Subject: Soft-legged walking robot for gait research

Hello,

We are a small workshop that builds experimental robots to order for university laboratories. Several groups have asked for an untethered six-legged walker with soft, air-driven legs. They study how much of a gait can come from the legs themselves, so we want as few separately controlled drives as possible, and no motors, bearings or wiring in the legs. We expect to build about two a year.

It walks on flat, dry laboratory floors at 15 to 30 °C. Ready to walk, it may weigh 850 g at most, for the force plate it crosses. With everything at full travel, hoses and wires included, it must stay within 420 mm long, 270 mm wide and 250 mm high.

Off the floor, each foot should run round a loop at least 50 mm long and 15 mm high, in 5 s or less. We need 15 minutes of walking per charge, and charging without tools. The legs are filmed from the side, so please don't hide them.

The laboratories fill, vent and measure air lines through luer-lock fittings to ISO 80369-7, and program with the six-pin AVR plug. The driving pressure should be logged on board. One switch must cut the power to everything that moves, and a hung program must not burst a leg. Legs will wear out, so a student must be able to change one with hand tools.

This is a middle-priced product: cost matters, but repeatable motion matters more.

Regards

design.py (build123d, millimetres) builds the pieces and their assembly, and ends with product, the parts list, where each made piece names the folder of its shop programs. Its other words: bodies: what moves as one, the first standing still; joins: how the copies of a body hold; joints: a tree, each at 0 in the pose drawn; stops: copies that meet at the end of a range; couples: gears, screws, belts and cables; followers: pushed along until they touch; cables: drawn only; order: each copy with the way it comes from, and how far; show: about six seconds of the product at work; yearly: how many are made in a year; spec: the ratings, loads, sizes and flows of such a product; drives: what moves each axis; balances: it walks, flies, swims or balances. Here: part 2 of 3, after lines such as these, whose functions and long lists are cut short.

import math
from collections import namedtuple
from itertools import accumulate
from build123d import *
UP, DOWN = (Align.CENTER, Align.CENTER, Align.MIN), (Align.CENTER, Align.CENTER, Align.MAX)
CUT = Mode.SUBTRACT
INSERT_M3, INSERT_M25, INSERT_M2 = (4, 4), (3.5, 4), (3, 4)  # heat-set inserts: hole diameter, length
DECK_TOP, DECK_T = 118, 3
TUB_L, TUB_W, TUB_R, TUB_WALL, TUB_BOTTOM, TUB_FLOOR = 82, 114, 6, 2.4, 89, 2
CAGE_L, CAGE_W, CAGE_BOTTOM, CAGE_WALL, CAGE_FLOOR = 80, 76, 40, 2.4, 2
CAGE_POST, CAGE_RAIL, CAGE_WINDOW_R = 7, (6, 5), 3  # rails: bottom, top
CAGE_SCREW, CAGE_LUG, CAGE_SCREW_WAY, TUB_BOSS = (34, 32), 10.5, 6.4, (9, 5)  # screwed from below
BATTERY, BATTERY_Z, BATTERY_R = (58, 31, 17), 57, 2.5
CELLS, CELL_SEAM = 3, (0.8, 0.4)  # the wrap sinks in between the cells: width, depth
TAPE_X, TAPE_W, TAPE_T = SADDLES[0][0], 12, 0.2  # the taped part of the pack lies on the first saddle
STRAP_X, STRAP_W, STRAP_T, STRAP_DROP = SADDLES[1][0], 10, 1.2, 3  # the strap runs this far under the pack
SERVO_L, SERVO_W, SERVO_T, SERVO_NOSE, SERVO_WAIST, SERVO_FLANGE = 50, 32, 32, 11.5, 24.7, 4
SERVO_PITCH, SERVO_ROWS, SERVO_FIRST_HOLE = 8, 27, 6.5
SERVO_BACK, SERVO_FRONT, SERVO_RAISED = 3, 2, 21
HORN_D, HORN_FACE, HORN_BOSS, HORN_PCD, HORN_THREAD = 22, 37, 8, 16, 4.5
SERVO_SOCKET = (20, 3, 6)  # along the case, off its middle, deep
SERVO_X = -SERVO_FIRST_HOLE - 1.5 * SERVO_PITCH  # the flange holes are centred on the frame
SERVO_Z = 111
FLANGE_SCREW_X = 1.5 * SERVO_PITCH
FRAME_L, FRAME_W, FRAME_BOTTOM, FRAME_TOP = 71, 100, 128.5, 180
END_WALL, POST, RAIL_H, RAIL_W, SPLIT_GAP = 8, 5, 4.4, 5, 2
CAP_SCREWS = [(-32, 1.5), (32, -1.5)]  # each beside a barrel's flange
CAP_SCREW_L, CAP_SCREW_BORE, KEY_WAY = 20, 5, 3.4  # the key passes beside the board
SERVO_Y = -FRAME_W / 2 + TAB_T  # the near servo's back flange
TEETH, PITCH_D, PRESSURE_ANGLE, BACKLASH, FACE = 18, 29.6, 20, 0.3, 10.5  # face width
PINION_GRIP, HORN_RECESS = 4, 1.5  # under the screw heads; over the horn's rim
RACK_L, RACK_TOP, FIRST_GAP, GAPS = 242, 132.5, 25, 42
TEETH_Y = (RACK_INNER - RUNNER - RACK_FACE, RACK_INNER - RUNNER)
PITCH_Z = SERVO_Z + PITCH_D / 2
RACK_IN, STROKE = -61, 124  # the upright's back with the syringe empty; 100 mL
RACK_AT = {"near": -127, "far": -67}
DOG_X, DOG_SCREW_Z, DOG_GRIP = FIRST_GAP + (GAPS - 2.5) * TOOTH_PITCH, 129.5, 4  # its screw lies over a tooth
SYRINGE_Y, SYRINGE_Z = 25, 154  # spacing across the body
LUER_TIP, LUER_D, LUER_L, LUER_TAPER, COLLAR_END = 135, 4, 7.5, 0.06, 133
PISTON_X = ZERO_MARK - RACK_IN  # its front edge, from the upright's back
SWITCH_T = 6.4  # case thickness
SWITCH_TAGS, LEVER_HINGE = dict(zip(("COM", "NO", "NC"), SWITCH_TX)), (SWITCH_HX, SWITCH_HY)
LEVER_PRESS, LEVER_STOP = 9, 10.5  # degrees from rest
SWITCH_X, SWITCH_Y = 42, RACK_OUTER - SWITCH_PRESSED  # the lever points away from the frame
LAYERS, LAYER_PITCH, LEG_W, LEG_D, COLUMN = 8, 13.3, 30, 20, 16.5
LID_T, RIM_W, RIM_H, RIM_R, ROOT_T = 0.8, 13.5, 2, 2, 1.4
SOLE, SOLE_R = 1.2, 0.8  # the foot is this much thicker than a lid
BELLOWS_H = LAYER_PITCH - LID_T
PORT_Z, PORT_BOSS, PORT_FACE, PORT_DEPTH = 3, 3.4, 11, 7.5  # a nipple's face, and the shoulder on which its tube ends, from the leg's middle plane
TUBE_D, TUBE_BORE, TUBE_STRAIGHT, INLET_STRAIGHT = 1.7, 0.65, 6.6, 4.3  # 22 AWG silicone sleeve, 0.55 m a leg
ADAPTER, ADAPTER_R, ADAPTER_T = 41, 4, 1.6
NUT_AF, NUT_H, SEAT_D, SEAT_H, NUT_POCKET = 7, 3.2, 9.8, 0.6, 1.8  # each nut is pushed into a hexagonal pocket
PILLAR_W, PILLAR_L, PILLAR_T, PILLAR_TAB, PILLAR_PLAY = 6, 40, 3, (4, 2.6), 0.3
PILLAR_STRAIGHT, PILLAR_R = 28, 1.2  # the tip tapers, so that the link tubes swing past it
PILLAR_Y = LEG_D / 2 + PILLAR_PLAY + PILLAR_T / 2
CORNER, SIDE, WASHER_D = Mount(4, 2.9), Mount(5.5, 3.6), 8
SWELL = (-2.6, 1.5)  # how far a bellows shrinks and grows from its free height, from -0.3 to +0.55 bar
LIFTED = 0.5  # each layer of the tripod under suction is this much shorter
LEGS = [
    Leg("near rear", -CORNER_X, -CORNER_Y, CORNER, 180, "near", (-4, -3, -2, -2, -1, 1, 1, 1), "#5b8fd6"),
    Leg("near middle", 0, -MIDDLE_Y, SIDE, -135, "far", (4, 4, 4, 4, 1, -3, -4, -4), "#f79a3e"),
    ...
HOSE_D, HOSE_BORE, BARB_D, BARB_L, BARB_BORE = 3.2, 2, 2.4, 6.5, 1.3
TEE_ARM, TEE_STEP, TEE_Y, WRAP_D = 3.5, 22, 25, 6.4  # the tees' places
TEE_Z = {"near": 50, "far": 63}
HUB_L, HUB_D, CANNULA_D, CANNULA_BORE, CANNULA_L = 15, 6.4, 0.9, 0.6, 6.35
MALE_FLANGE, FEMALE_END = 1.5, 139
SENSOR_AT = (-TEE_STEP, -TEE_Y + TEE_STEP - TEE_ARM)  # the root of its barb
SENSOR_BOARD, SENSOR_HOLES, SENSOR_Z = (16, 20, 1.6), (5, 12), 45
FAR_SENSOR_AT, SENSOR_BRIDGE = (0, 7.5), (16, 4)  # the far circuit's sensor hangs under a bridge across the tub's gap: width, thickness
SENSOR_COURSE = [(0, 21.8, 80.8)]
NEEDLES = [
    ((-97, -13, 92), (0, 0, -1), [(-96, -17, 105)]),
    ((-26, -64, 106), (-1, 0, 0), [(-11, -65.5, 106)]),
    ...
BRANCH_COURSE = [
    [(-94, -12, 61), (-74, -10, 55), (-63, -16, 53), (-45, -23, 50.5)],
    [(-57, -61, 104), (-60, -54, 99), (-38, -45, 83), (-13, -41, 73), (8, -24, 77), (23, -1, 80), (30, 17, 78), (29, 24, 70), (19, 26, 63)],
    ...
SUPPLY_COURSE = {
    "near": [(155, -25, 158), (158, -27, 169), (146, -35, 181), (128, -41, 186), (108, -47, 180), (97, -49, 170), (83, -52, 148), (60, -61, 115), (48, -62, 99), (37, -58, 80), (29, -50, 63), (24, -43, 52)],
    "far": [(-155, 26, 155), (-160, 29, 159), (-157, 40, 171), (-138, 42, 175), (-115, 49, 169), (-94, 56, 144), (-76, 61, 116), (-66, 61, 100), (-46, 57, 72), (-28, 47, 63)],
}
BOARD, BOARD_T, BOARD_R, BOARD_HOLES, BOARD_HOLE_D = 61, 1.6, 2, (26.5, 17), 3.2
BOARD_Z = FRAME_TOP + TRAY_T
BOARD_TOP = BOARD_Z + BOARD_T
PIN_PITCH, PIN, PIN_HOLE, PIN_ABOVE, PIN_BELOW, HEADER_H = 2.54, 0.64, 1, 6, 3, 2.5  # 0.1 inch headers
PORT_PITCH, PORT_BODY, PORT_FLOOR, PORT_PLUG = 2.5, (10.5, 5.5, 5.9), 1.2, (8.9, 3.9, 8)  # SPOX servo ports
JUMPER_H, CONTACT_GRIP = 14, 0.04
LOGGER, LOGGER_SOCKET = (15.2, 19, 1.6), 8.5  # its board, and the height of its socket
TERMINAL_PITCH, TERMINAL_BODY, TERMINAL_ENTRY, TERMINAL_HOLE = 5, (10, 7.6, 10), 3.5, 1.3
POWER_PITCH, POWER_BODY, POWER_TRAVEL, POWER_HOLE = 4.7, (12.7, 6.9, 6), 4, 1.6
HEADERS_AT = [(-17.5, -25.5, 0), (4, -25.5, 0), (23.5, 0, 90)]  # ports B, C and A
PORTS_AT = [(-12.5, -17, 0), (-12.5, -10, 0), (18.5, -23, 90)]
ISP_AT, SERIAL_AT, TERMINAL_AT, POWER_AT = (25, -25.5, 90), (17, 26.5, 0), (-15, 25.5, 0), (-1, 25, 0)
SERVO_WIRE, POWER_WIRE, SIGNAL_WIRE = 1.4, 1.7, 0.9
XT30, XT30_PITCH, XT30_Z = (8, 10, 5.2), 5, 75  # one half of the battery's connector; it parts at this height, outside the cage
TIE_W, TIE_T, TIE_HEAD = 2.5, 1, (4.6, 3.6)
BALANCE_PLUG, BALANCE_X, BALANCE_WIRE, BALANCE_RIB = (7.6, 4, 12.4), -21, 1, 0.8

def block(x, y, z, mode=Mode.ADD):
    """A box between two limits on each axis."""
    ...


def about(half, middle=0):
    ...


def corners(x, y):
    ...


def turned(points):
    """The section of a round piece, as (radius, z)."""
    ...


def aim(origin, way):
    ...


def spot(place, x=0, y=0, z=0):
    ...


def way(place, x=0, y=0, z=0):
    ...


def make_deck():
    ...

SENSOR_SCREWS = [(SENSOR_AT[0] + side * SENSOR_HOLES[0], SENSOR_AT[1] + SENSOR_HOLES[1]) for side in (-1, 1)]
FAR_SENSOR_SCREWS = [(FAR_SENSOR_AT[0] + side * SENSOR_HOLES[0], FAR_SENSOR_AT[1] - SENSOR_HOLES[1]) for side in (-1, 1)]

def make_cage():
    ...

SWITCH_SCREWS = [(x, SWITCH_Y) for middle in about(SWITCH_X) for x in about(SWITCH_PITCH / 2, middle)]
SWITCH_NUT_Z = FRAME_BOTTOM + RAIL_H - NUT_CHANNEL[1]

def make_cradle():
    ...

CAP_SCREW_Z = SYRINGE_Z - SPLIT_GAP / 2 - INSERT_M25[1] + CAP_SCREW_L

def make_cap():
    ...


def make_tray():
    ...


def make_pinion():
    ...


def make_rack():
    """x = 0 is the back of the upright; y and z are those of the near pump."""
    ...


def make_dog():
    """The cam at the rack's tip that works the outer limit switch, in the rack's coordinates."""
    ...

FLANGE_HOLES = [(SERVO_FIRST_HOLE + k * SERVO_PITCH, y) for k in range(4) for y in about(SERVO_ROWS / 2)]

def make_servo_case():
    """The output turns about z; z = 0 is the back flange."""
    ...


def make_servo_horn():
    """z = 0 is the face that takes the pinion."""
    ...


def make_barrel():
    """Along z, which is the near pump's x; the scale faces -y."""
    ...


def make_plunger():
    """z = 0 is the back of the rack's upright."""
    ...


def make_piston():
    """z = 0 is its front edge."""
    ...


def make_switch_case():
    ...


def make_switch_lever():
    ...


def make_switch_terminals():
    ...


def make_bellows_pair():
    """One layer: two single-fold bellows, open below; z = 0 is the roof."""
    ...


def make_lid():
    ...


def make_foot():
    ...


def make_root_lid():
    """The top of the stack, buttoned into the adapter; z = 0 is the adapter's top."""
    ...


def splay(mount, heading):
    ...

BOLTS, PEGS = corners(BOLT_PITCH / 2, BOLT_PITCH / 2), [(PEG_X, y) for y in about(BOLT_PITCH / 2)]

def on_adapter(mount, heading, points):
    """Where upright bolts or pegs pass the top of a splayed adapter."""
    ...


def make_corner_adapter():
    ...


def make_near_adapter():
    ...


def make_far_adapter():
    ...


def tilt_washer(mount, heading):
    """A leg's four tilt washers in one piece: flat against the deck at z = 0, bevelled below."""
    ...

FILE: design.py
def make_corner_washer():
    return tilt_washer(CORNER, 0)


def make_near_washer():
    return tilt_washer(SIDE, LEGS[1].heading)


def make_far_washer():
    near = make_near_washer()
    with BuildPart() as washer:
        add(mirror(near, Plane.XZ, mode=Mode.PRIVATE))
    return washer.part


def make_pillar():
    """Keeps the top layers in their plane; its shoulder is at y = 0."""
    with BuildPart() as pillar:
        with BuildSketch():
            half = [(PILLAR_W / 2, 0), (PILLAR_W / 2, -PILLAR_STRAIGHT), (PILLAR_R, PILLAR_R - PILLAR_L)]
            Polygon(*[(-x, y) for x, y in half], *half[::-1], align=None)
            with Locations((0, PILLAR_R - PILLAR_L)):
                Circle(PILLAR_R)
            Rectangle(*PILLAR_TAB, align=(Align.CENTER, Align.MIN))
        extrude(amount=PILLAR_T)
    return pillar.part


def make_link_tube(span):
    """A hairpin from port to port: its ends lie at z = +-span / 2 and point to -y."""
    with BuildPart() as tube:
        with BuildLine(Plane.YZ) as path:
            Line((0, span / 2), (TUBE_STRAIGHT, span / 2))
            ThreePointArc((TUBE_STRAIGHT, span / 2), (TUBE_STRAIGHT + span / 2, 0), (TUBE_STRAIGHT, -span / 2))
            Line((TUBE_STRAIGHT, -span / 2), (0, -span / 2))
        with BuildSketch(Plane.XZ):
            with Locations((0, span / 2)):
                Circle(TUBE_D / 2)
                Circle(TUBE_BORE / 2, mode=CUT)
        sweep(path=path.line)
    return tube.part


def make_port_plug():
    with BuildPart() as plug:
        Cylinder(TUBE_D / 2, PORT_FACE - PORT_DEPTH, align=UP)
    return plug.part


# ---------------------------------------------------------------- air lines

def make_hose(start, course, end, outside=HOSE_D, bore=HOSE_BORE, straight=(BARB_L, BARB_L)):
    """From one fitting through the course to another; each fitting's z points into the hose."""
    points = [spot(start, z=straight[0]), *map(Vector, course), spot(end, z=straight[1])]
    run = [0, *accumulate((b - a).length for a, b in zip(points, points[1:]))]
    with BuildPart() as hose:
        with BuildLine() as path:
            Line(start.position, points[0])
            add(Edge.make_spline(points, [way(start, z=1), way(end, z=-1)], parameters=run, scale=False))
            Line(points[-1], end.position)
        walls = [Shell.sweep(Wire.make_circle(d / 2, Plane(start)), path.wire()) for d in (outside, bore)]
        rings = [Face(Wire.make_circle(outside / 2, Plane(place)), [Wire.make_circle(bore / 2, Plane(place))]) for place in (start, end)]
        add(Solid(Shell([*walls[0].faces(), *walls[1].faces(), *rings])), clean=False)
    return hose.part


def make_short_hose():
    with BuildPart() as hose:
        Cylinder(HOSE_D / 2, TEE_STEP - 2 * TEE_ARM, align=UP)
        Cylinder(HOSE_BORE / 2, TEE_STEP - 2 * TEE_ARM, align=UP, mode=CUT)
    return hose.part


def barb(z):
    """The outline of a 3/32 inch barb, from its root at z to its bore."""
    return [(HOSE_BORE / 2, z), (HOSE_BORE / 2, z + BARB_L / 2), (BARB_D / 2, z + BARB_L / 2), (HOSE_BORE / 2 - 0.1, z + BARB_L - 0.5), (BARB_BORE / 2, z + BARB_L - 0.5)]


TEE_ARMS = [Rot(0, -90, 0), Rot(0, 90, 0), Rot(0, 0, 0)]  # -x, +x and the branch
CROSS_ARMS = [*TEE_ARMS, Rot(180, 0, 0)]  # a cross has one more, opposite the branch


def make_tee(arms=TEE_ARMS):
    arm = revolve(turned([(0, 0), (HOSE_D / 2, 0), (HOSE_D / 2, TEE_ARM), *barb(TEE_ARM)[:-1], (0, TEE_ARM + BARB_L - 0.5)]), Axis.Z)
    with BuildPart() as tee:
        with Locations(*arms):
            add(arm)
        Box(HOSE_D + 0.8, HOSE_D + 0.8, HOSE_D + 0.8)
        with Locations(*arms):
            Cylinder(BARB_BORE / 2, TEE_ARM + BARB_L, align=UP, mode=CUT)
    return tee.part


def make_tee_wrap(arms=TEE_ARMS):
    """Self-fusing tape, wound tight over the hose ends."""
    with BuildPart() as wrap:
        with Locations(*arms):
            Cylinder(WRAP_D / 2, TEE_ARM + BARB_L, align=UP)
        Sphere(WRAP_D / 2 + 1)
        with Locations(*arms):
            Cylinder(HOSE_D / 2, TEE_ARM + BARB_L, align=UP, mode=CUT)
        Box(HOSE_D + 0.8, HOSE_D + 0.8, HOSE_D + 0.8, mode=CUT)
    return wrap.part


LUER_MOUTH = LUER_D / 2 + LUER_L * LUER_TAPER / 2  # radius of the taper at the socket's mouth


def make_female_luer():
    """Locks into the syringe's collar; z as for the barrel."""
    mouth = LUER_TIP - LUER_L
    with BuildPart() as luer:
        revolve(turned([(LUER_MOUTH, mouth), (3.9, mouth), (3.9, mouth + 1), (3.2, mouth + 1), (3.2, COLLAR_END + 1), (4.5, COLLAR_END + 1), (4.5, FEMALE_END - 2), (2.5, FEMALE_END),
                        *barb(FEMALE_END), (BARB_BORE / 2, LUER_TIP + 1), (LUER_D / 2, LUER_TIP + 0.5), (LUER_D / 2, LUER_TIP)]), Axis.Z)
    return luer.part


def make_male_luer():
    """Seats in the needle's hub; z as for the needle."""
    with BuildPart() as luer:
        revolve(turned([(BARB_BORE / 2, HUB_L - LUER_L), (LUER_D / 2, HUB_L - LUER_L), (LUER_MOUTH, HUB_L), (LUER_MOUTH, HUB_L + 0.5), (2.8, HUB_L + 0.5), (2.8, HUB_L + MALE_FLANGE), *barb(HUB_L + MALE_FLANGE)]), Axis.Z)
    return luer.part


def make_needle():
    """z = 0 is the nose of the hub; the blunt cannula points to -z."""
    with BuildPart() as needle:
        revolve(turned([(CANNULA_BORE / 2, -CANNULA_L), (CANNULA_D / 2, -CANNULA_L), (CANNULA_D / 2, 0), (1.4, 0), (1.8, 3), (HUB_D / 2 - 0.4, 5), (HUB_D / 2, HUB_L - 1), (3.8, HUB_L - 1), (3.8, HUB_L),
                        (LUER_MOUTH, HUB_L), (LUER_D / 2, HUB_L - LUER_L), (LUER_D / 2, HUB_L - LUER_L - 0.5), (CANNULA_BORE / 2, 4)]), Axis.Z)
        with Locations((0, 0, 2)):
            with PolarLocations(2, 4):
                Box(1.8, 0.7, 4.5, align=UP)
    return needle.part


def make_sensor():
    """Absolute pressure sensor on its carrier; z = 0 is the carrier's underside, and the barb points to -y."""
    port_z = TEE_Z["near"] - SENSOR_Z
    port = revolve(turned([(BARB_BORE / 2, 0), *barb(0)]), Axis.Z)
    with BuildPart() as sensor:
        block(about(SENSOR_BOARD[0] / 2), (0, SENSOR_BOARD[1]), (0, SENSOR_BOARD[2]))
        block(about(4), (0, 8), (SENSOR_BOARD[2], port_z + 2.5))
        with Locations(Location((0, 0, port_z), (90, 0, 0))):
            add(port)
            Cylinder(BARB_BORE / 2, 4, align=DOWN, mode=CUT)
        with Locations(*[(x, SENSOR_HOLES[1], 0) for x in about(SENSOR_HOLES[0])]):
            Cylinder(1.1, SENSOR_BOARD[2], align=UP, mode=CUT)
    return sensor.part


# ---------------------------------------------------------------- electrics

def on_board(at, z=0):
    return Location((at[0], at[1], BOARD_TOP + z), (0, 0, at[2]))


def pin_grid(at, along, across, pitch):
    """The pins of a connector at its place on the board, row by row."""
    return [tuple(spot(on_board(at), (i - (along - 1) / 2) * pitch, (j - (across - 1) / 2) * pitch))[:2] for j in range(across) for i in range(along)]


# reference: its pins and their drill
CONNECTORS = {
    "J1": (pin_grid(TERMINAL_AT, 2, 1, TERMINAL_PITCH), TERMINAL_HOLE),
    **{f"J{2 + k}": (pin_grid(at, 3, 1, PORT_PITCH), PIN_HOLE) for k, at in enumerate(PORTS_AT)},
    **{f"J{5 + k}": (pin_grid(at, 8, 3, PIN_PITCH), PIN_HOLE) for k, at in enumerate(HEADERS_AT)},
    "J8": ([pin_grid(ISP_AT, 3, 2, PIN_PITCH)[k] for k in (0, 3, 1, 4, 2, 5)], PIN_HOLE),  # AVR ISP-6: odd pins in one row, pin 2 on the left of pin 1 as seen toward pin 3
    "J9": (pin_grid(SERIAL_AT, 6, 1, PIN_PITCH), PIN_HOLE),
    "SW1": (pin_grid(POWER_AT, 3, 1, POWER_PITCH), POWER_HOLE),
}


def make_controller():
    with BuildPart() as board:
        with BuildSketch():
            RectangleRounded(BOARD, BOARD, BOARD_R)
            with Locations(*corners(*BOARD_HOLES)):
                Circle(BOARD_HOLE_D / 2, mode=CUT)
            for pins, drill in CONNECTORS.values():
                with Locations(*pins):
                    Circle(drill / 2, mode=CUT)
        extrude(amount=BOARD_T)
    return board.part


def make_header(along, across):
    with BuildPart() as header:
        Box(along * PIN_PITCH, across * PIN_PITCH, HEADER_H, align=UP)
        with Locations((0, 0, -PIN_BELOW)):
            with GridLocations(PIN_PITCH, PIN_PITCH, along, across):
                Box(PIN, PIN, PIN_BELOW + HEADER_H + PIN_ABOVE, align=UP)
    return header.part


def make_jumper_plug():
    with BuildPart() as plug:
        Box(PIN_PITCH - 0.04, 3 * PIN_PITCH, JUMPER_H, align=UP)
        with GridLocations(0, PIN_PITCH, 1, 3):
            Box(PIN - CONTACT_GRIP, PIN - CONTACT_GRIP, PIN_ABOVE + 0.5, align=UP, mode=CUT)
    return plug.part


def make_data_logger():
    """Plugs onto the serial header and reaches out over the board's edge, where its card is drawn; z = 0 is the top of the header's base."""
    top = LOGGER_SOCKET + LOGGER[2]
    with BuildPart() as logger:
        Box(6 * PIN_PITCH, PIN_PITCH, LOGGER_SOCKET, align=UP)
        with GridLocations(PIN_PITCH, 0, 6, 1):
            Box(PIN - CONTACT_GRIP, PIN - CONTACT_GRIP, PIN_ABOVE + 0.5, align=UP, mode=CUT)
        block(about(LOGGER[0] / 2), (-PIN_PITCH / 2, LOGGER[1] - PIN_PITCH / 2), (LOGGER_SOCKET, top))
        block(about(7), (3, 17), (top, top + 1.8))  # the card's holder
        block(about(5.5), (16, 19), (top + 0.4, top + 1.1))  # the card
    return logger.part


def make_servo_port():
    with BuildPart() as port:
        Box(*PORT_BODY, align=UP)
        with Locations((0, 0, PORT_FLOOR)):
            Box(PORT_PLUG[0] - CONTACT_GRIP, PORT_PLUG[1] - CONTACT_GRIP, PORT_PLUG[2], align=UP, mode=CUT)
        with Locations((0, 0, -PIN_BELOW)):
            with GridLocations(PORT_PITCH, 0, 3, 1):
                Cylinder(0.4, PIN_BELOW + PORT_BODY[2] - 1, align=UP)
    return port.part


def make_servo_plug():
    with BuildPart() as plug:
        Box(*PORT_PLUG, align=UP)
        chamfer(plug.edges().filter_by(Axis.Z).group_by(Axis.Y)[0], 0.8)  # the key
        block(about(PORT_PLUG[0] / 2 + 0.5), about(PORT_PLUG[1] / 2), (PORT_PLUG[2] - 1, PORT_PLUG[2]))
        with GridLocations(PORT_PITCH, 0, 3, 1):
            Cylinder(0.4, 4.5, align=UP, mode=CUT)
    return plug.part


def make_terminal():
    with BuildPart() as terminal:
        Box(*TERMINAL_BODY, align=UP)
        chamfer(terminal.edges().filter_by(Axis.X).group_by(Axis.Z)[-1], 1.5)
        for x in about(TERMINAL_PITCH / 2):
            block(about(1.4, x), (0, TERMINAL_BODY[1] / 2), about(1.5, TERMINAL_ENTRY), CUT)
            with Locations((x, 0, TERMINAL_BODY[2])):
                Cylinder(1.7, 1.5, align=DOWN, mode=CUT)
            with Locations((x, 0, 0)):
                Cylinder(0.5, PIN_BELOW, align=DOWN)
    return terminal.part


def make_power_switch():
    with BuildPart() as frame:
        Box(*POWER_BODY, align=UP)
        block(about(POWER_TRAVEL / 2 + 3), about(2.3), (2, POWER_BODY[2] - 1), CUT)
        block(about(POWER_TRAVEL / 2 + 2), about(1.55), (2, POWER_BODY[2]), CUT)
        with GridLocations(POWER_PITCH, 0, 3, 1):
            Box(1.2, 0.6, PIN_BELOW, align=DOWN)
    return frame.part


def make_power_slider():
    with BuildPart() as slider:
        block(about(3), about(2.25), (2.05, POWER_BODY[2] - 1.05))
        block(about(2), about(1.5), (3, POWER_BODY[2] + 3))
    return slider.part


def make_battery():
    with BuildPart() as pack:
        Box(*BATTERY, align=UP)
        fillet(pack.edges(), BATTERY_R)
        with BuildSketch(*[Plane.XY.offset(k * BATTERY[2] / CELLS) for k in range(1, CELLS)]):
            Rectangle(*BATTERY[:2])
            RectangleRounded(*[size - 2 * CELL_SEAM[1] for size in BATTERY[:2]], BATTERY_R, mode=CUT)
        extrude(amount=CELL_SEAM[0] / 2, both=True, mode=CUT)
    return pack.part


def make_balance_plug():
    """JST-XH, four ways; it lies free on its lead, beside the pack."""
    with BuildPart() as plug:
        block(about(BALANCE_PLUG[0] / 2), (-BALANCE_PLUG[1], 0), about(BALANCE_PLUG[2] / 2))
        for k in range(4):
            block((-1, 2.5), (-4, -3.4), about(0.7, (k - 1.5) * PORT_PITCH), CUT)
        for z in about(2 * PORT_PITCH):  # the ribs that key it
            block(about(BALANCE_PLUG[0] / 2), (-BALANCE_PLUG[1] - BALANCE_RIB, -BALANCE_PLUG[1]), about(BALANCE_RIB / 2, z))
    return plug.part


def make_battery_tape():
    with BuildPart() as tape:
        with BuildSketch(Plane.YZ):
            with Locations((0, BATTERY[2] / 2)):
                RectangleRounded(BATTERY[1] + 2 * TAPE_T, BATTERY[2] + 2 * TAPE_T, BATTERY_R + TAPE_T)
                RectangleRounded(*BATTERY[1:], BATTERY_R, mode=CUT)
        extrude(amount=TAPE_W / 2, both=True)
    return tape.part


def make_xt30(male):
    """Half of the battery's connector: it mates at x = 0, and its leads leave at +-x. XT30: plus on the square side, minus on the bevelled one."""
    with BuildPart() as half:
        block((0, XT30[0] if male else -XT30[0]), about(XT30[1] / 2), (0, XT30[2]))
        chamfer(half.edges().filter_by(Axis.X).group_by(Axis.Y)[-1], 1.2)
        with Locations(*[Location((0, y, XT30[2] / 2), (0, 90, 0)) for y in about(XT30_PITCH / 2)]):
            Cylinder(1, 4, align=DOWN, mode=Mode.ADD if male else CUT)
    return half.part


def make_battery_strap():
    """Hook and loop, lapped on the pack's side; z = 0 is the pack's underside."""
    high = BATTERY[2] + STRAP_DROP
    with BuildPart() as strap:
        with BuildSketch(Plane.YZ):
            with Locations((0, high / 2 - STRAP_DROP)):
                RectangleRounded(BATTERY[1] + 2 * STRAP_T, high + 2 * STRAP_T, STRAP_T)
                Rectangle(BATTERY[1], high, mode=CUT)
        extrude(amount=STRAP_W / 2, both=True)
        block(about(STRAP_W / 2), (-BATTERY[1] / 2 - STRAP_T, -BATTERY[1] / 2 - 2 * STRAP_T), (0, BATTERY[2]))
    return strap.part


def make_plug_tie():
    """Round the cage's post and the robot's battery plug; its origin is the post's outer corner."""
    length, width = CAGE_POST + XT30[2], XT30[1]
    with BuildPart() as tie:
        with BuildSketch():
            with Locations((XT30[2] - length / 2, -width / 2)):
                RectangleRounded(length + 2 * TIE_T, width + 2 * TIE_T, TIE_T)
                Rectangle(length, width, mode=CUT)
        extrude(amount=TIE_W / 2, both=True)
        block(about(TIE_HEAD[0] / 2, XT30[2] / 2), (TIE_T, TIE_T + TIE_HEAD[1]), about(TIE_HEAD[0] / 2))
    return tie.part


def make_tape_flag():
    """Masking tape folded over a wire, which runs along x."""
    with BuildPart() as flag:
        with BuildSketch(Plane.XZ):
            Polygon((-3, 0), (3, 0), (4, 5), (1, 7), (-2, 4), align=None)
        extrude(amount=0.15, both=True)
        Cylinder(SERVO_WIRE / 2 + 0.25, 6, rotation=(0, 90, 0))
        Cylinder(SERVO_WIRE / 2, 8, rotation=(0, 90, 0), mode=CUT)
    return flag.part


# ---------------------------------------------------------------- fasteners

def make_pan_screw(d, length, head, high):
    """ISO 7045."""
    with BuildPart() as screw:
        Cylinder(head / 2, high, align=UP)
        fillet(screw.edges().group_by(Axis.Z)[-1], 0.55 * high)
        Cylinder(d / 2, length, align=DOWN)
        with Locations((0, 0, high)):
            with PolarLocations(0, 2, angular_range=180):
                Box(0.55 * head, 0.22 * d, high / 2, align=DOWN, mode=CUT)
    return screw.part


def make_cap_screw(d, length, head, key):
    """ISO 4762."""
    with BuildPart() as screw:
        Cylinder(head / 2, d, align=UP)
        Cylinder(d / 2, length, align=DOWN)
        with BuildSketch(Plane.XY.offset(d)):
            RegularPolygon(key / 2, 6, major_radius=False)
        extrude(amount=-d / 2, mode=CUT)
    return screw.part


def make_nut(d, flats, high):
    """ISO 4032."""
    with BuildPart() as nut:
        with BuildSketch():
            RegularPolygon(flats / 2, 6, major_radius=False)
            Circle(d / 2, mode=CUT)
        extrude(amount=high)
    return nut.part


def make_insert(d, size):
    with BuildPart() as insert:
        Cylinder(size[0] / 2, size[1], align=DOWN)
        Cylinder(d / 2, size[1], align=DOWN, mode=CUT)
    return insert.part


# ---------------------------------------------------------------- places

PUMPS = {"near": Rot(0, 0, 0), "far": Rot(0, 0, 180)}
FLIP = Rot(180, 0, 0)
SERVO = Plane((SERVO_X, SERVO_Y, SERVO_Z), (1, 0, 0), (0, 1, 0)).location
SYRINGE = Plane((0, -SYRINGE_Y, SYRINGE_Z), (0, 0, -1), (1, 0, 0)).location
SWITCHES = [Plane((-SWITCH_X, SWITCH_Y, FRAME_BOTTOM), (-1, 0, 0), (0, 0, -1)).location, Pos(SWITCH_X, SWITCH_Y, FRAME_BOTTOM - SWITCH_T)]  # inner, outer
LEVERS_AT = [0, 0, LEVER_PRESS, 0]
servos = [turn * SERVO for turn in PUMPS.values()]
syringes = [turn * SYRINGE for turn in PUMPS.values()]
racks = [turn * Pos(RACK_AT[pump], 0, 0) for pump, turn in PUMPS.items()]
plungers = [turn * SYRINGE * Pos(0, 0, RACK_AT[pump]) for pump, turn in PUMPS.items()]
dog_screws = [rack * aim((DOG_X, TEETH_Y[0], DOG_SCREW_Z), (0, -1, 0)) for rack in racks]
pinions = [turn * SERVO * Location((0, 0, HORN_FACE), (0, 0, math.degrees((RACK_AT[pump] + FIRST_GAP - SERVO_X) / (PITCH_D / 2)) - 90)) for pump, turn in PUMPS.items()]
switches = [turn * place for turn in PUMPS.values() for place in SWITCHES]
levers = [place * Pos(*LEVER_HINGE) * Rot(0, 0, -angle) * Pos(*LEVER_HINGE).inverse() for place, angle in zip(switches, LEVERS_AT)]
switch_screws = [turn * Pos(x, y, 0) for turn in PUMPS.values() for x, y in SWITCH_SCREWS]
flange_screws = [turn * aim((x, -FRAME_W / 2, z), (0, -1, 0)) for z in about(SERVO_ROWS / 2, SERVO_Z) for turn in PUMPS.values() for x in about(FLANGE_SCREW_X)]
servo_sockets = [servo * Pos(*SERVO_SOCKET[:2], SERVO_SOCKET[2] - SERVO_BACK) * FLIP for servo in servos]
port_plugs = [on_board(at, PORT_FLOOR) for at in PORTS_AT[:2]]
jumper_plugs = [on_board(HEADERS_AT[k], HEADER_H) * Pos((column - 3.5) * PIN_PITCH, 0, 0) for k, column in ((0, 0), (0, 1), (0, 2), (0, 3), (2, 0), (2, 1))]
xt30 = Plane((CAGE_L / 2, CAGE_W / 2 - XT30[1] / 2, XT30_Z), (0, 0, 1), (1, 0, 0)).location
balance_plug = Pos(BALANCE_X, -BATTERY[1] / 2, BATTERY_Z + BATTERY[2] / 2)
sensors = [Pos(*SENSOR_AT, SENSOR_Z), Pos(*FAR_SENSOR_AT, TUB_BOTTOM) * FLIP]  # near, far


def under_pad(leg):
    return Pos(leg.x, leg.y, DECK_TOP - DECK_T - leg.mount.gap)


def root(leg):
    return under_pad(leg) * splay(leg.mount, leg.heading)


def lids(leg, squeeze):
    """The underside of the root lid, then of each layer's lid."""
    places = [root(leg) * Pos(0, 0, -ADAPTER_T - ROOT_T)]
    for bend in leg.bends:
        places.append(places[-1] * Pos(0, 0, squeeze - BELLOWS_H) * Rot(0, -bend, 0) * Pos(0, 0, -LID_T))
    return places


def on_floor(leg):
    """How much shorter than its free height each layer stands when the sole just reaches the floor."""
    sole = lambda squeeze: min(spot(lids(leg, squeeze)[-1], x, y, SOLE_R - SOLE).Z for x, y in corners(LEG_W / 2 - SOLE_R, LEG_D / 2 - SOLE_R)) - SOLE_R
    return sole(0) / (sole(0) - sole(1))


squeezes = [LIFTED if leg.pump == "near" else on_floor(leg) for leg in LEGS]
stacks = [lids(leg, squeeze) for leg, squeeze in zip(LEGS, squeezes)]
pairs = [stack[:-1] for stack in stacks]
inboard = [1 if leg.y < 0 else -1 for leg in LEGS]


def port(n, layer, column, face):
    """A port of leg n, with z pointing out. Column -1 is the inlet column; face is its side in y."""
    return pairs[n][layer] * Pos(column * COLUMN / 2, face * PORT_DEPTH, -PORT_Z) * Rot(-90 * face, 0, 0)


def hairpin(a, b):
    along = (a.position - b.position).normalized()
    return Plane((a.position + b.position) / 2, way(a, z=1).cross(along), along).location


def link_faces(n):
    """Layers 1-2, 3-4, 5-6 and 7-8 are linked on the outer face, the others on the inner one."""
    return [(layer, column, inboard[n] * (1 if layer % 2 else -1)) for layer in range(LAYERS - 1) for column in (-1, 1)]


def link_tubes(n):
    tube = make_link_tube(LAYER_PITCH - squeezes[n])
    return [hairpin(port(n, layer, column, face), port(n, layer + 1, column, face)) * tube for layer, column, face in link_faces(n)]


def cross_tube(n):
    return hairpin(*[port(n, LAYERS - 1, column, inboard[n]) for column in (-1, 1)]) * make_link_tube(COLUMN)


needles = [aim(nose, heading) for nose, heading, _ in NEEDLES]


def inlet_tube(n):
    return make_hose(port(n, 0, -1, inboard[n]), NEEDLES[n][2], needles[n] * FLIP, TUBE_D, TUBE_BORE, (INLET_STRAIGHT, CANNULA_L))


def tee_at(pump, x, branch):
    return Plane((x, -TEE_Y if pump == "near" else TEE_Y, TEE_Z[pump]), (1, 0, 0), branch).location


tees = [tee_at("near", TEE_STEP, (0, -1, 0)), tee_at("near", 0, (0, 1, 0)), tee_at("near", -TEE_STEP, (0, 1, 0)), tee_at("far", -TEE_STEP, (0, 1, 0)), tee_at("far", 0, (0, 0, -1))]
tee_arm = lambda tee, arm: tees[tee] * CROSS_ARMS[arm] * Pos(0, 0, TEE_ARM)  # the last of the tees is a cross
BRANCH_ARMS = [(2, 0), (4, 1), (0, 1), (3, 0), (1, 2), (4, 2)]  # the tee and the arm that feed each leg
SUPPLY_ARMS = [(0, 2), (3, 2)]
SHORT_ARMS = [(0, 0), (1, 0), (3, 1), (2, 2)]


def branch_hose(n):
    return make_hose(needles[n] * Pos(0, 0, HUB_L + MALE_FLANGE), BRANCH_COURSE[n], tee_arm(*BRANCH_ARMS[n]))


def supply_hose(k):
    return make_hose(syringes[k] * Pos(0, 0, FEMALE_END), SUPPLY_COURSE[list(PUMPS)[k]], tee_arm(*SUPPLY_ARMS[k]))


def sensor_hose():
    """From the cross up to the far circuit's sensor."""
    return make_hose(tee_arm(4, 3), SENSOR_COURSE, sensors[1] * Location((0, 0, TEE_Z["near"] - SENSOR_Z), (90, 0, 0)))


bolts = [under_pad(leg) * seat for leg in LEGS for seat in on_adapter(leg.mount, leg.heading, BOLTS)]
at_height = lambda place, z: Pos(0, 0, z - place.position.Z) * place
washer_at = lambda leg: Pos(leg.x, leg.y, DECK_TOP - DECK_T)
CORNER_LEGS = [n for n, leg in enumerate(LEGS) if leg.x]
FLAGS = [Location((-8, 6, 209), (0, 0, 125)), Location((-30, -24, 204), (0, 0, 215)) * Rot(130, 0, 0), Location((12, -5, 205), (0, 0, 160)) * Rot(180, 0, 0)]  # tags, x along their wires

if __name__ == "__main__":
    rack, dog, pinion, horn, servo_case = make_rack(), make_dog(), make_pinion(), make_servo_horn(), make_servo_case()
    barrel, plunger, piston = make_barrel(), make_plunger(), make_piston()
    switch_case, switch_lever, switch_terminals = make_switch_case(), make_switch_lever(), make_switch_terminals()
    bellows_pair, cover, foot, root_lid, pillar, port_plug = make_bellows_pair(), make_lid(), make_foot(), make_root_lid(), make_pillar(), make_port_plug()
    corner_adapter, corner_washer = make_corner_adapter(), make_corner_washer()
    needle, male_luer, female_luer, tee, tee_wrap, short_hose = make_needle(), make_male_luer(), make_female_luer(), make_tee(), make_tee_wrap(), make_short_hose()
    io_header, servo_port, servo_plug, jumper_plug, flag = make_header(8, 3), make_servo_port(), make_servo_plug(), make_jumper_plug(), make_tape_flag()
    leg_bolt, leg_nut, m3x6, m3x10 = make_pan_screw(4, 20, 8, 3.1), make_nut(4, NUT_AF, NUT_H), make_pan_screw(3, 6, 5.6, 2.4), make_pan_screw(3, 10, 5.6, 2.4)

    m2x8, m2x5, m2x12, m2_nut = make_pan_screw(2, 8, 4, 1.6), make_pan_screw(2, 5, 4, 1.6), make_pan_screw(2, 12, 4, 1.6), make_nut(2, 4, 1.6)
    cap_screw, insert_m25 = make_cap_screw(2.5, CAP_SCREW_L, 4.5, 2), make_insert(2.5, INSERT_M25)
    insert_m3, insert_m2 = make_insert(3, INSERT_M3), make_insert(2, INSERT_M2)
    pressure_sensor = make_sensor()
    assembly = Compound(children=[
        Location() * make_deck(),  # Deck-1
        Location() * make_cage(),  # Cage-1
        Location() * make_cradle(),  # Cradle-1
        Location() * make_cap(),  # Cap-1
        Pos(0, 0, FRAME_TOP) * make_tray(),  # Tray-1
        *[place * servo_case for place in servos],  # Servo case
        *[place * horn for place in pinions],  # Servo horn
        *[place * pinion for place in pinions],  # Pinion
        *[place * rack for place in racks],  # Rack
        *[place * dog for place in racks],  # Rack dog
        *[place * barrel for place in syringes],  # Syringe barrel
        *[place * plunger for place in plungers],  # Syringe plunger
        *[place * Pos(0, 0, PISTON_X) * piston for place in plungers],  # Syringe piston
        *[place * switch_case for place in switches],  # Limit switch
        *[place * switch_lever for place in levers],  # Limit switch lever
        *[place * switch_terminals for place in switches],  # Limit switch terminals
        *[root(LEGS[n]) * Rot(0, 0, LEGS[n].heading) * corner_adapter for n in CORNER_LEGS],  # Corner adapter
        root(LEGS[1]) * make_near_adapter(),  # Near middle adapter-1
        root(LEGS[4]) * make_far_adapter(),  # Far middle adapter-1
        *[root(leg) * root_lid for leg in LEGS],  # Root lid
        *[place * bellows_pair for stack in pairs for place in stack],  # Bellows pair
        *[place * cover for stack in stacks for place in stack[1:-1]],  # Lid
        *[stack[-1] * foot for stack in stacks],  # Foot
        *[root(leg) * Location((0, y + PILLAR_T / 2, -ADAPTER_T), (90, 0, 0)) * pillar for leg in LEGS for y in about(PILLAR_Y)],  # Side pillar
        *[port(n, 0, 1, inboard[n]) * port_plug for n in range(len(LEGS))],  # Port plug
        *link_tubes(0),  # Near rear link tube
        *link_tubes(1),  # Near middle link tube
        *link_tubes(2),  # Near front link tube
        *link_tubes(3),  # Far rear link tube
        *link_tubes(4),  # Far middle link tube
        *link_tubes(5),  # Far front link tube
        cross_tube(0),  # Near rear cross tube-1
        cross_tube(1),  # Near middle cross tube-1
        cross_tube(2),  # Near front cross tube-1
        cross_tube(3),  # Far rear cross tube-1
        cross_tube(4),  # Far middle cross tube-1
        cross_tube(5),  # Far front cross tube-1
        inlet_tube(0),  # Near rear inlet tube-1
        inlet_tube(1),  # Near middle inlet tube-1
        inlet_tube(2),  # Near front inlet tube-1
        inlet_tube(3),  # Far rear inlet tube-1
        inlet_tube(4),  # Far middle inlet tube-1
        inlet_tube(5),  # Far front inlet tube-1
        *[place * needle for place in needles],  # Needle
        *[place * male_luer for place in needles],  # Male luer
        *[place * female_luer for place in syringes],  # Female luer
        branch_hose(0),  # Near rear hose-1
        branch_hose(1),  # Near middle hose-1
        branch_hose(2),  # Near front hose-1
        branch_hose(3),  # Far rear hose-1
        branch_hose(4),  # Far middle hose-1
        branch_hose(5),  # Far front hose-1
        supply_hose(0),  # Near supply hose-1
        supply_hose(1),  # Far supply hose-1
        *[tee_arm(*arm) * short_hose for arm in SHORT_ARMS],  # Short hose
        sensor_hose(),  # Sensor hose-1
        *[place * tee for place in tees[:-1]],  # Tee
        tees[-1] * make_tee(CROSS_ARMS),  # Cross-1
        *[place * tee_wrap for place in tees[:-1]],  # Tee wrap
        tees[-1] * make_tee_wrap(CROSS_ARMS),  # Cross wrap-1
        *[place * pressure_sensor for place in sensors],  # Pressure sensor
        *[washer_at(LEGS[n]) * Rot(0, 0, LEGS[n].heading) * corner_washer for n in CORNER_LEGS],  # Corner tilt washer
        washer_at(LEGS[1]) * make_near_washer(),  # Near middle tilt washer-1
        washer_at(LEGS[4]) * make_far_washer(),  # Far middle tilt washer-1
        *[at_height(place, DECK_TOP) * leg_bolt for place in bolts],  # Leg bolt
        *[place * Pos(0, 0, -ADAPTER_T - SEAT_H) * FLIP * leg_nut for place in bolts],  # Leg nut
        Pos(0, 0, BOARD_Z) * make_controller(),  # Controller-1
        *[on_board(at) * io_header for at in HEADERS_AT],  # IO header
        on_board(ISP_AT) * make_header(3, 2),  # ISP header-1
        on_board(SERIAL_AT) * make_header(6, 1),  # Serial header-1
        *[on_board(at) * servo_port for at in PORTS_AT],  # Servo port
        on_board(TERMINAL_AT) * make_terminal(),  # Terminal block-1
        on_board(POWER_AT) * make_power_switch(),  # Main switch-1
        on_board(POWER_AT) * Pos(POWER_TRAVEL / 2, 0, 0) * make_power_slider(),  # Main switch slider-1
        *[place * servo_plug for place in port_plugs + servo_sockets],  # Servo plug
        *[place * jumper_plug for place in jumper_plugs],  # Jumper plug
        on_board(SERIAL_AT, HEADER_H) * make_data_logger(),  # Data logger-1
        *[place * flag for place in FLAGS],  # Tape flag
        Pos(0, 0, BATTERY_Z) * make_battery(),  # Battery-1
        balance_plug * make_balance_plug(),  # Balance plug-1
        xt30 * make_xt30(False),  # Battery socket-1
        xt30 * make_xt30(True),  # Battery plug-1
        Pos(TAPE_X, 0, BATTERY_Z) * make_battery_tape(),  # Battery tape-1
        Pos(STRAP_X, 0, BATTERY_Z) * make_battery_strap(),  # Battery strap-1
        Pos(CAGE_L / 2, CAGE_W / 2, XT30_Z + XT30[0] / 2) * make_plug_tie(),  # Plug tie-1
        *[place * m2x8 for place in flange_screws],  # Servo screw
        *[place * Rot(0, 0, 90 * k) * Pos(HORN_PCD / 2, 0, PINION_GRIP) * m2x8 for place in pinions for k in range(4)],  # Pinion screw
        *[place * Pos(0, 0, DOG_GRIP) * m2x8 for place in dog_screws],  # Dog screw
        *[place * Pos(0, 0, FRAME_BOTTOM - SWITCH_T) * FLIP * m2x12 for place in switch_screws],  # Switch screw
        *[place * Location((0, 0, SWITCH_NUT_Z), (0, 0, 90)) * m2_nut for place in switch_screws],  # Switch nut
        *[Pos(x, y, SENSOR_Z + SENSOR_BOARD[2]) * m2x5 for x, y in SENSOR_SCREWS],  # Sensor screw
        *[Pos(x, y, TUB_BOTTOM - SENSOR_BOARD[2]) * FLIP * m2x5 for x, y in FAR_SENSOR_SCREWS],  # Sensor screw
        *[Pos(x, y, TUB_BOTTOM - CAGE_RAIL[1]) * FLIP * m3x10 for x, y in corners(*CAGE_SCREW)],  # Cage screw
        *[Pos(x, y, BOARD_TOP) * m3x6 for x, y in corners(*BOARD_HOLES)],  # Board screw
        *[Pos(x, y, CAP_SCREW_Z) * cap_screw for x, y in CAP_SCREWS],  # Cap screw
        *[Pos(x, y, TUB_BOTTOM) * FLIP * insert_m3 for x, y in corners(*CAGE_SCREW)],  # Insert M3
        *[Pos(x, y, FRAME_TOP) * insert_m3 for x, y in corners(*BOARD_HOLES)],  # Insert M3
        *[Pos(x, y, SYRINGE_Z - SPLIT_GAP / 2) * insert_m25 for x, y in CAP_SCREWS],  # Cap insert
        *[place * insert_m2 for place in dog_screws + [Pos(x, y, SENSOR_Z) for x, y in SENSOR_SCREWS]],  # Insert M2
        *[Pos(x, y, TUB_BOTTOM) * FLIP * insert_m2 for x, y in FAR_SENSOR_SCREWS],  # Insert M2
    ])


# ---------------------------------------------------------------- product


def copies(name, *numbers):
    return [f"{name}-{n}" for n in numbers]


def put(names, source, travel=30):
    return {"put": names, "from": [round(v, 4) for v in source], "travel": travel}


def made(folder, material="PLA", finish="#9a9bb0 plastic"):
    return {"folder": folder, "material": material, "finish": finish}


def bought(name, material, finish, grams, **more):
    return {"bought": name, "material": material, "finish": finish, "grams": grams, **more}


def tapped(places, z0, z1):
    return [{"male": False, "d": 2, "pitch": 0.4, "from": [x, y, z0], "to": [x, y, z1]} for x, y in places]


def wire(d, finish, start, course, end):
    """From one terminal through the course to another; each terminal's z points along its wire."""
    tags = lambda p: [list(way(flag, x=1)) for flag in FLAGS if (flag.position - Vector(p)).length < 0.01]
    return {"d": d, "finish": finish, "through": [["frame", list(start.position), list(way(start, z=1))], *[["frame", list(p), *tags(p)] for p in course], ["frame", list(end.position), list(way(end, z=-1))]]}


ABOVE, BELOW = (0, 0, 1), (0, 0, -1)
FITTINGS = [*copies("Tee", 1, 2, 3, 4), "Cross-1"]  # in the order of their places
ELASTOMER = "#666c60 rubber"
SERVO_UNIT = "bus servo AX-18A, 11.1 V 2.2 A, 1.8 N m, 97 rpm, spur gearbox 254:1"
SYRINGE_UNIT = "syringe 100 mL, luer lock"
SWITCH_UNIT = "subminiature microswitch with lever, roller, 20 x 10, 5 A, solder"
POWER_UNIT = "slide switch SPDT 12.7 x 6.9, 6 A"
BATTERY_UNIT = "lithium polymer battery pack 11.1 V 450 mAh 25 C, with protection board, thermistor, XT30 socket and balance plug"
HOSE = "clear soft PVC hose 2 x 3.2"
SLEEVE = "silicone tube 22 AWG, 0.65 x 1.7"

pieces = {
    "Deck": made("deck"), "Cage": made("cage"), "Cradle": made("cradle"), "Cap": made("cap"), "Tray": made("tray"),
    "Pinion": made("pinion"), "Rack": made("rack"), "Rack dog": made("rack_dog"),
    "Corner adapter": made("corner_adapter", finish="#c9cadb plastic"),
    "Near middle adapter": made("near_adapter", finish="#c9cadb plastic"), "Far middle adapter": made("far_adapter", finish="#c9cadb plastic"),
    "Corner tilt washer": made("corner_washer", finish="#c9cadb plastic"),
    "Near middle tilt washer": made("near_washer", finish="#c9cadb plastic"), "Far middle tilt washer": made("far_washer", finish="#c9cadb plastic"),
    "Bellows pair": made("bellows_pair", "silicone", ELASTOMER), "Lid": made("lid", "silicone", ELASTOMER),
    "Foot": made("foot", "silicone", ELASTOMER), "Root lid": made("root_lid", "silicone", ELASTOMER),
    "Side pillar": made("side_pillar", "acrylic", "clear"),
    "Controller": made("controller", "FR4", "#1d3b34 plastic"),
    "Servo case": bought(SERVO_UNIT, "PA6-GF30", "black plastic", 52, threads=tapped(FLANGE_HOLES, 0, SERVO_FLANGE)),
    "Servo horn": bought(SERVO_UNIT, "acetal (POM)", "black plastic", 4, threads=tapped([(HORN_PCD / 2 * x, HORN_PCD / 2 * y) for x, y in ((1, 0), (0, 1), (-1, 0), (0, -1))], 0, -HORN_THREAD)),
    "Syringe barrel": bought(SYRINGE_UNIT, "PP", "clear", 24),
    "Syringe plunger": bought(SYRINGE_UNIT, "PP", "#dcdcec plastic", 18),
    "Syringe piston": bought(SYRINGE_UNIT, "rubber", "black rubber", 7),
    "Limit switch": bought(SWITCH_UNIT, "PBT-GF30", "black plastic", 1.3),
    "Limit switch lever": bought(SWITCH_UNIT, "stainless steel 301", "stainless steel", 0.25),
    "Limit switch terminals": bought(SWITCH_UNIT, "brass", "silver-plated", 0.28),
    "Port plug": bought("silicone cord 1.7", "silicone", ELASTOMER, 0.01),
    "Needle": bought("blunt needle 20 gauge x 1/4 inch, luer hub", "PP", "#ee9cc8 plastic", 0.3),
    "Male luer": bought("male luer to 3/32 inch barb", "PP", "clear", 0.2),
    "Female luer": bought("female luer lock to 3/32 inch barb", "PP", "clear", 0.4),
    "Tee": bought("barbed tee 3/32 inch", "PA6", "black plastic", 0.2),
    "Tee wrap": bought("self-fusing rubber tape, wound as a hose clamp", "rubber EPDM", "black rubber", 0.8),
    "Short hose": bought(HOSE, "soft PVC", "clear", 0.1, flexible=True, tube=HOSE_D),
    "Near supply hose": bought(HOSE, "soft PVC", "clear", 1.6, flexible=True, tube=HOSE_D),
    "Far supply hose": bought(HOSE, "soft PVC", "clear", 1.5, flexible=True, tube=HOSE_D),
    "Cross": bought("barbed cross 3/32 inch", "PA6", "black plastic", 0.3),
    "Cross wrap": bought("self-fusing rubber tape, wound as a hose clamp", "rubber EPDM", "black rubber", 1),
    "Sensor hose": bought(HOSE, "soft PVC", "clear", 0.2, flexible=True, tube=HOSE_D),
    "Pressure sensor": bought("absolute pressure sensor 20 to 400 kPa on carrier, 5 V 6 mA", "FR4", "black plastic", 2),
    "Data logger": bought("serial data logger with microSD card, six-way socket on a 0.1 inch grid, 5 V", "FR4", "black plastic", 3),
    "Leg bolt": {"bought": "ISO7045 M4x20", "material": "nylon", "finish": "#eeeef6 plastic", "grams": 0.45},
    "Leg nut": {"bought": "ISO4032 M4", "material": "nylon", "finish": "#eeeef6 plastic", "grams": 0.11},
    "IO header": bought("three-row pin strip, 24 pins on a 0.1 inch grid", "PBT-GF30", "black plastic", 1.5),
    "ISP header": bought("ISP pin strip, six pins on a 0.1 inch grid", "PBT-GF30", "black plastic", 0.4),
    "Serial header": bought("serial pin strip, six pins on a 0.1 inch grid", "PBT-GF30", "black plastic", 0.4),
    "Servo port": bought("SPOX 5267 header, 3 ways, 3 A", "PA6", "white plastic", 0.3),
    "Servo plug": bought("SPOX 5264 keyed plug, 3 ways, 3 A", "PA6", "white plastic", 0.3),
    "Jumper plug": bought("crimp plug 1x3, 2.54 mm pitch", "PBT-GF30", "black plastic", 0.4),
    "Terminal block": bought("terminal block, 2 poles, pcb 5.00 mm, 10 A", "PA6", "black plastic", 1.8),
    "Main switch": bought(POWER_UNIT, "steel DC01", "black plastic", 1.5),
    "Main switch slider": bought(POWER_UNIT, "acetal (POM)", "black plastic", 0.2),
    "Tape flag": bought("masking tape tag", "paper", "#5585d0 plastic", 0.02, flexible=True),
    "Battery": bought(BATTERY_UNIT, "aluminium laminate", "#a4a8b2 plastic", 42),
    "Balance plug": bought(BATTERY_UNIT, "PA6", "white plastic", 0.4),
    "Battery socket": bought(BATTERY_UNIT, "PA6", "#d8b020 plastic", 0.8),
    "Battery plug": bought("XT30 plug, 15 A", "PA6", "#d8b020 plastic", 0.8),
    "Battery tape": bought("masking tape", "paper", "#3f69b8 plastic", 0.1, flexible=True),
    "Battery strap": bought("hook-and-loop strap 10 x 130", "PA6", "black plastic", 0.8, flexible=True),
    "Plug tie": bought("cable tie 2.5 x 100, nylon, 80 N", "PA6", "black plastic", 0.2, flexible=True),
    "Servo screw": {"bought": "ISO7045 M2x8"}, "Pinion screw": {"bought": "ISO7045 M2x8"}, "Dog screw": {"bought": "ISO7045 M2x8"},
    "Switch screw": {"bought": "ISO7045 M2x12"}, "Switch nut": {"bought": "ISO4032 M2"}, "Sensor screw": {"bought": "ISO7045 M2x5"},
    "Cage screw": {"bought": "ISO7045 M3x10"}, "Board screw": {"bought": "ISO7045 M3x6"}, "Cap screw": {"bought": "ISO4762 M2.5x20"},
    "Insert M3": {"bought": "INSERT M3x4"}, "Cap insert": {"bought": "INSERT M2.5x4"}, "Insert M2": {"bought": "INSERT M2x4"},
}
bodies, joins, joints, couples, followers, stops, drives = {"frame": ["Deck-1"]}, [], [], [], [], [], []

# Pumps: servo, pinion, rack, plunger. A limit switch trips 7 mm before each stop: 46 ms at the servo's top speed.
# Each switch is set with its cam under the roller and pressed toward it, 0.2 mm short of the lever's stop.
# Each horn is fitted with its potentiometer at 295 degrees when the rack is at the 5 mL mark, just past the inner switch. The gait's
# 60 mL are 290 degrees, which the servo positions and holds; it turns endlessly only to home, and to run on to the outer switch.
# The plunger acts 14.6 mm above the middle of the rack's back: 5 MPa in a draw of 39 N, 8 MPa in a push of 54 N. At the end of a draw
# the upright rises 2.5 mm; the stem's guide holds the piston square within 0.2 degrees, and the thumb plate rocks free in its slot.
MM_A_DEGREE = math.pi * PITCH_D / 360
for k, (pump, turn) in enumerate(PUMPS.items(), 1):
    travel = [RACK_IN - STROKE - RACK_AT[pump], RACK_IN - RACK_AT[pump]]
    bodies[f"{pump} pinion"] = [f"Servo horn-{k}", f"Pinion-{k}", *copies("Pinion screw", *range(4 * k - 3, 4 * k + 1))]
    bodies[f"{pump} rack"] = [f"{name}-{k}" for name in ("Rack", "Rack dog", "Dog screw", "Insert M2", "Syringe plunger", "Syringe piston")]
    joints += [
        {"name": f"{pump} pinion", "type": "hinge", "on": "frame", "moves": f"{pump} pinion", "at": list(pinions[k - 1].position), "axis": list(way(turn, y=1)), "range": [mm / MM_A_DEGREE for mm in travel]},
        {"name": f"{pump} plunger", "type": "slide", "on": "frame", "moves": f"{pump} rack", "at": list(spot(turn, 0, sum(TEETH_Y) / 2, PITCH_Z + 3)), "axis": list(way(turn, x=1)), "range": travel},
    ]
    couples.append({"follows": f"{pump} plunger", "drive": f"{pump} pinion", "ratio": MM_A_DEGREE, "between": [f"Rack-{k}", f"Pinion-{k}"]})
    drives.append({"joint": f"{pump} pinion", "by": [f"Servo case-{k}", f"Servo horn-{k}"], "rated": 0.6, "peak": 1.8, "speed": 582, "brake": False})
    stops += [{"joint": f"{pump} plunger", "at": at, "between": [name, "Cradle-1"]} for at, name in zip(travel, (f"Rack dog-{k}", f"Rack-{k}"))]
    joins += [[f"Insert M2-{k}", f"Rack-{k}", "press"], [f"Female luer-{k}", f"Syringe barrel-{k}", "press"]]  # the luer lock's thread draws its taper tight
    joins += [[f"{pump.capitalize()} supply hose-1", other, "press"] for other in (f"Female luer-{k}", f"Tee-{SUPPLY_ARMS[k - 1][0] + 1}")]
    for n, end, striker in ((2 * k - 1, "inner", f"Rack-{k}"), (2 * k, "outer", f"Rack dog-{k}")):
        name = f"{pump} {end} limit"
        bodies[name] = [f"Limit switch lever-{n}"]
        joints.append({"name": name, "type": "hinge", "on": "frame", "moves": name, "at": list(spot(switches[n - 1], *LEVER_HINGE, SWITCH_T / 2)), "axis": list(way(switches[n - 1], z=-1)), "range": [-LEVERS_AT[n - 1], LEVER_STOP - LEVERS_AT[n - 1]]})
        followers.append({"joint": name, "between": [f"Limit switch lever-{n}", striker], "toward": -1})

bodies["main switch"] = ["Main switch slider-1"]
joints.append({"name": "main switch", "type": "slide", "on": "frame", "moves": "main switch", "at": list(spot(on_board(POWER_AT), z=3)), "axis": [1, 0, 0], "range": [-POWER_TRAVEL, 0], "holds_by": ["Main switch slider-1", "Main switch-1"]})

# Legs: a bellows that swells flexes its layer about the other column. One column alone bends the leg, and both together lengthen it.
COLUMNS = {"inlet": -1, "return": 1}
stands_at, leg_steps = {}, []  # how far each bellows stands from its free height, in mm
as_angle = lambda mm: round(math.degrees(mm / COLUMN), 2)
for n, leg in enumerate(LEGS):
    title, inward, top = leg.name.capitalize(), way(root(leg), y=inboard[n]), way(root(leg), z=1)
    plate, washer = [f"Corner {kind}-{CORNER_LEGS.index(n) + 1}" if leg.x else f"{title} {kind}-1" for kind in ("adapter", "tilt washer")]
    pair = copies("Bellows pair", *range(LAYERS * n + 1, LAYERS * (n + 1) + 1))
    covers = [f"Root lid-{n + 1}", *copies("Lid", *range((LAYERS - 1) * n + 1, (LAYERS - 1) * (n + 1) + 1)), f"Foot-{n + 1}"]
    links, pillars = copies(f"{title} link tube", *range(1, 2 * LAYERS - 1)), copies("Side pillar", 2 * n + 1, 2 * n + 2)
    nuts, screws = [copies(name, *range(4 * n + 1, 4 * n + 5)) for name in ("Leg nut", "Leg bolt")]
    cross, inlet, hose, plug = f"{title} cross tube-1", f"{title} inlet tube-1", f"{title} hose-1", f"Port plug-{n + 1}"
    pieces |= {f"{title} {kind} tube": bought(SLEEVE, "silicone", f"{leg.colour} rubber", grams, tube=TUBE_D) for kind, grams in (("link", 0.08), ("cross", 0.09), ("inlet", 0.08))}
    pieces[f"{title} hose"] = bought(HOSE, "soft PVC", "clear", 0.8, flexible=True, tube=HOSE_D)
    steps, above = [{"put": [covers[0]]}], "frame"
    for k in range(LAYERS):
        middle, below = f"{leg.name} layer {k + 1}", f"{leg.name} lid {k + 1}"
        tubes = links[2 * k:2 * k + 2] or [cross]
        bodies[above].append(pair[k])
        bodies[middle], bodies[below] = tubes[:1], [covers[k + 1], *tubes[1:]]
        for (column, side), on, moves in zip(COLUMNS.items(), (above, middle), (middle, below)):
            name = f"{leg.name} {column} {k + 1}"
            stands_at[name] = -squeezes[n] - side * COLUMN / 2 * math.radians(leg.bends[k])
            joints.append({"name": name, "type": "hinge", "on": on, "moves": moves, "at": list(spot(pairs[n][k], -side * COLUMN / 2, 0, -BELLOWS_H)), "axis": list(way(root(leg), y=side)),
                           "range": [as_angle(mm - stands_at[name]) for mm in SWELL], "flexes": pair[k], "holds_by": "load"})
        joins += [[pair[k], other, "glue"] for other in covers[k:k + 2] + tubes]
        joins += [[pair[k + 1], tube, "glue"] for tube in tubes[1:]]  # the inlet column's tube is glued into the layer below as well
        steps += [put([piece], way(pairs[n][k], z=-1), 15) for piece in (pair[k], covers[k + 1])]
        above = below
    joins += [[inlet, pair[0], "glue"], [plug, pair[0], "glue"], [covers[0], plate, "snap"]]
    joins += [[name, plate, "glue"] for name in pillars] + [[name, plate, "press"] for name in nuts]
    joins += [[f"Needle-{n + 1}", inlet, "press"], [f"Male luer-{n + 1}", f"Needle-{n + 1}", "press"], [hose, f"Male luer-{n + 1}", "press"], [hose, FITTINGS[BRANCH_ARMS[n][0]], "press"]]
    faces = [face for _, _, face in link_faces(n)]
    steps += [put([name for name, face in zip(links, faces) if face != inboard[n]], -inward, 10),
              put([name for name, face in zip(links, faces) if face == inboard[n]] + [cross, plug], inward, 10),
              {"group": f"{leg.name} adapter", "steps": [{"put": [plate]}, put(nuts, BELOW, 10)]},
              put([f"@{leg.name} adapter"], top, 10), put(pillars, -top, 130), {"put": [inlet], "in_place": "threaded"},
              put([f"Needle-{n + 1}"], way(needles[n], z=1), 10), put([washer], ABOVE, 10)]
    leg_steps += [{"group": f"{leg.name} leg", "steps": steps}, put([f"@{leg.name} leg"], BELOW, 120), put(screws, ABOVE, 22)]

JUMPERS = copies("Jumper plug", 1, 2, 3, 4, 5, 6)
SOLDERED = [*copies("IO header", 1, 2, 3), *copies("Servo port", 1, 2, 3), "ISP header-1", "Serial header-1", "Terminal block-1"]
joins += [[name, "Controller-1", "solder"] for name in SOLDERED + ["Main switch-1"]]
joins += [[name, seat, "press"] for name, seat in zip(copies("Insert M3", *range(1, 9)) + copies("Cap insert", 1, 2), ["Deck-1"] * 4 + ["Cap-1"] * 4 + ["Cradle-1"] * 2)]
joins += [[name, "Cage-1", "press"] for name in copies("Insert M2", 3, 4)]
joins += [[name, "Deck-1", "press"] for name in copies("Insert M2", 5, 6)]
joins += [[name, seat, "press"] for name, seat in zip(copies("Servo plug", 1, 2, 3, 4), copies("Servo port", 1, 2) + copies("Servo case", 1, 2))]
joins += [[name, seat, "press"] for name, seat in zip(JUMPERS, copies("IO header", 1, 1, 1, 1, 3, 3))]
joins += [[f"Short hose-{k}", end, "press"] for k, ends in enumerate((("Tee-1", "Tee-2"), ("Tee-2", "Tee-3"), ("Tee-4", "Cross-1"), ("Tee-3", "Pressure sensor-1")), 1) for end in ends]
joins += [["Sensor hose-1", "Cross-1", "press"], ["Sensor hose-1", "Pressure sensor-2", "press"], ["Data logger-1", "Serial header-1", "press"]]
joins += [["Battery plug-1", "Battery socket-1", "press"], ["Battery tape-1", "Battery-1", "glue"]]
joins += [[band, other, "tie"] for band, held in (("Battery strap-1", "Battery-1"), ("Plug tie-1", "Battery plug-1")) for other in (held, "Cage-1")]

order = [
    {"put": ["Cage-1"]},
    put(copies("Insert M2", 3, 4), ABOVE, 60),
    put(["Pressure sensor-1"], ABOVE, 60), put(copies("Sensor screw", 1, 2), ABOVE, 60),
    put(FITTINGS, ABOVE, 60),
    {"put": copies("Short hose", 1, 2, 3, 4), "in_place": "threaded"},
    put(["Battery plug-1"], (1, 0, 0), 10), {"put": ["Plug tie-1"], "in_place": "tied"},
    {"group": "deck", "steps": [{"put": ["Deck-1"]}, put(copies("Insert M3", 1, 2, 3, 4), BELOW, 10), put(copies("Insert M2", 5, 6), BELOW, 10),
                                put(["Pressure sensor-2"], BELOW, 10), put(copies("Sensor screw", 3, 4), BELOW, 10)]},
    put(["@deck"], ABOVE, 30), put(copies("Cage screw", 1, 2, 3, 4), BELOW, 60),
    {"put": ["Sensor hose-1"], "in_place": "threaded"},  # reached from above, beside the bridge
]
for k, turn in enumerate(PUMPS.values(), 1):
    across = way(turn, y=1)
    order += [{"group": f"drive {k}", "steps": [{"put": [f"Servo case-{k}", f"Servo horn-{k}"]}, put([f"Pinion-{k}"], across, 15), put(copies("Pinion screw", *range(4 * k - 3, 4 * k + 1)), across, 15)]},
              {"put": [f"@drive {k}"], "path": [list(across * 3.5), [0, 0, 40]]}, put(copies("Servo screw", 2 * k - 1, 2 * k), -across, 30), put([f"Servo plug-{k + 2}"], -across, 15)]
order += [
    {"group": "battery", "steps": [{"put": ["Battery-1", "Balance plug-1"]}, {"put": ["Battery tape-1"], "in_place": "wound"}]},
    {"put": ["@battery"], "path": [[0, 0, 1], [CAGE_L / 2 + BATTERY[0] / 2 + 2, 0, 0]]}, {"put": ["Battery strap-1"], "in_place": "tied"},
    *leg_steps,
]
cradle_steps = [{"put": ["Cradle-1"]}, put(copies("Cap insert", 1, 2), ABOVE, 10), put(copies("Switch nut", 1, 2, 3, 4), (0, -1, 0), 12), put(copies("Switch nut", 5, 6, 7, 8), (0, 1, 0), 12)]
cradle_steps += [put([f"Limit switch-{n}", f"Limit switch lever-{n}", f"Limit switch terminals-{n}"], BELOW, 15) for n in range(1, 5)] + [put(copies("Switch screw", *range(1, 9)), BELOW, 20)]
for k, turn in enumerate(PUMPS.values(), 1):
    cradle_steps += [{"group": f"rack {k}", "steps": [{"put": [f"Rack-{k}"]}, put([f"Insert M2-{k}"], way(turn, y=-1), 10)]}, put([f"@rack {k}"], way(turn, x=-1), RACK_L),
                     put([f"Rack dog-{k}"], way(turn, y=-1), 20), put([f"Dog screw-{k}"], way(turn, y=-1), 30)]
order += [{"group": "cradle", "steps": cradle_steps}, put(["@cradle"], ABOVE, 30), put(copies("Servo screw", 5, 6), (0, -1, 0), 20), put(copies("Servo screw", 7, 8), (0, 1, 0), 20)]
for k, turn in enumerate(PUMPS.values(), 1):
    order += [put([f"Syringe barrel-{k}", f"Syringe plunger-{k}", f"Syringe piston-{k}"], ABOVE, 50), put([f"Female luer-{k}"], way(turn, x=1), 15)]
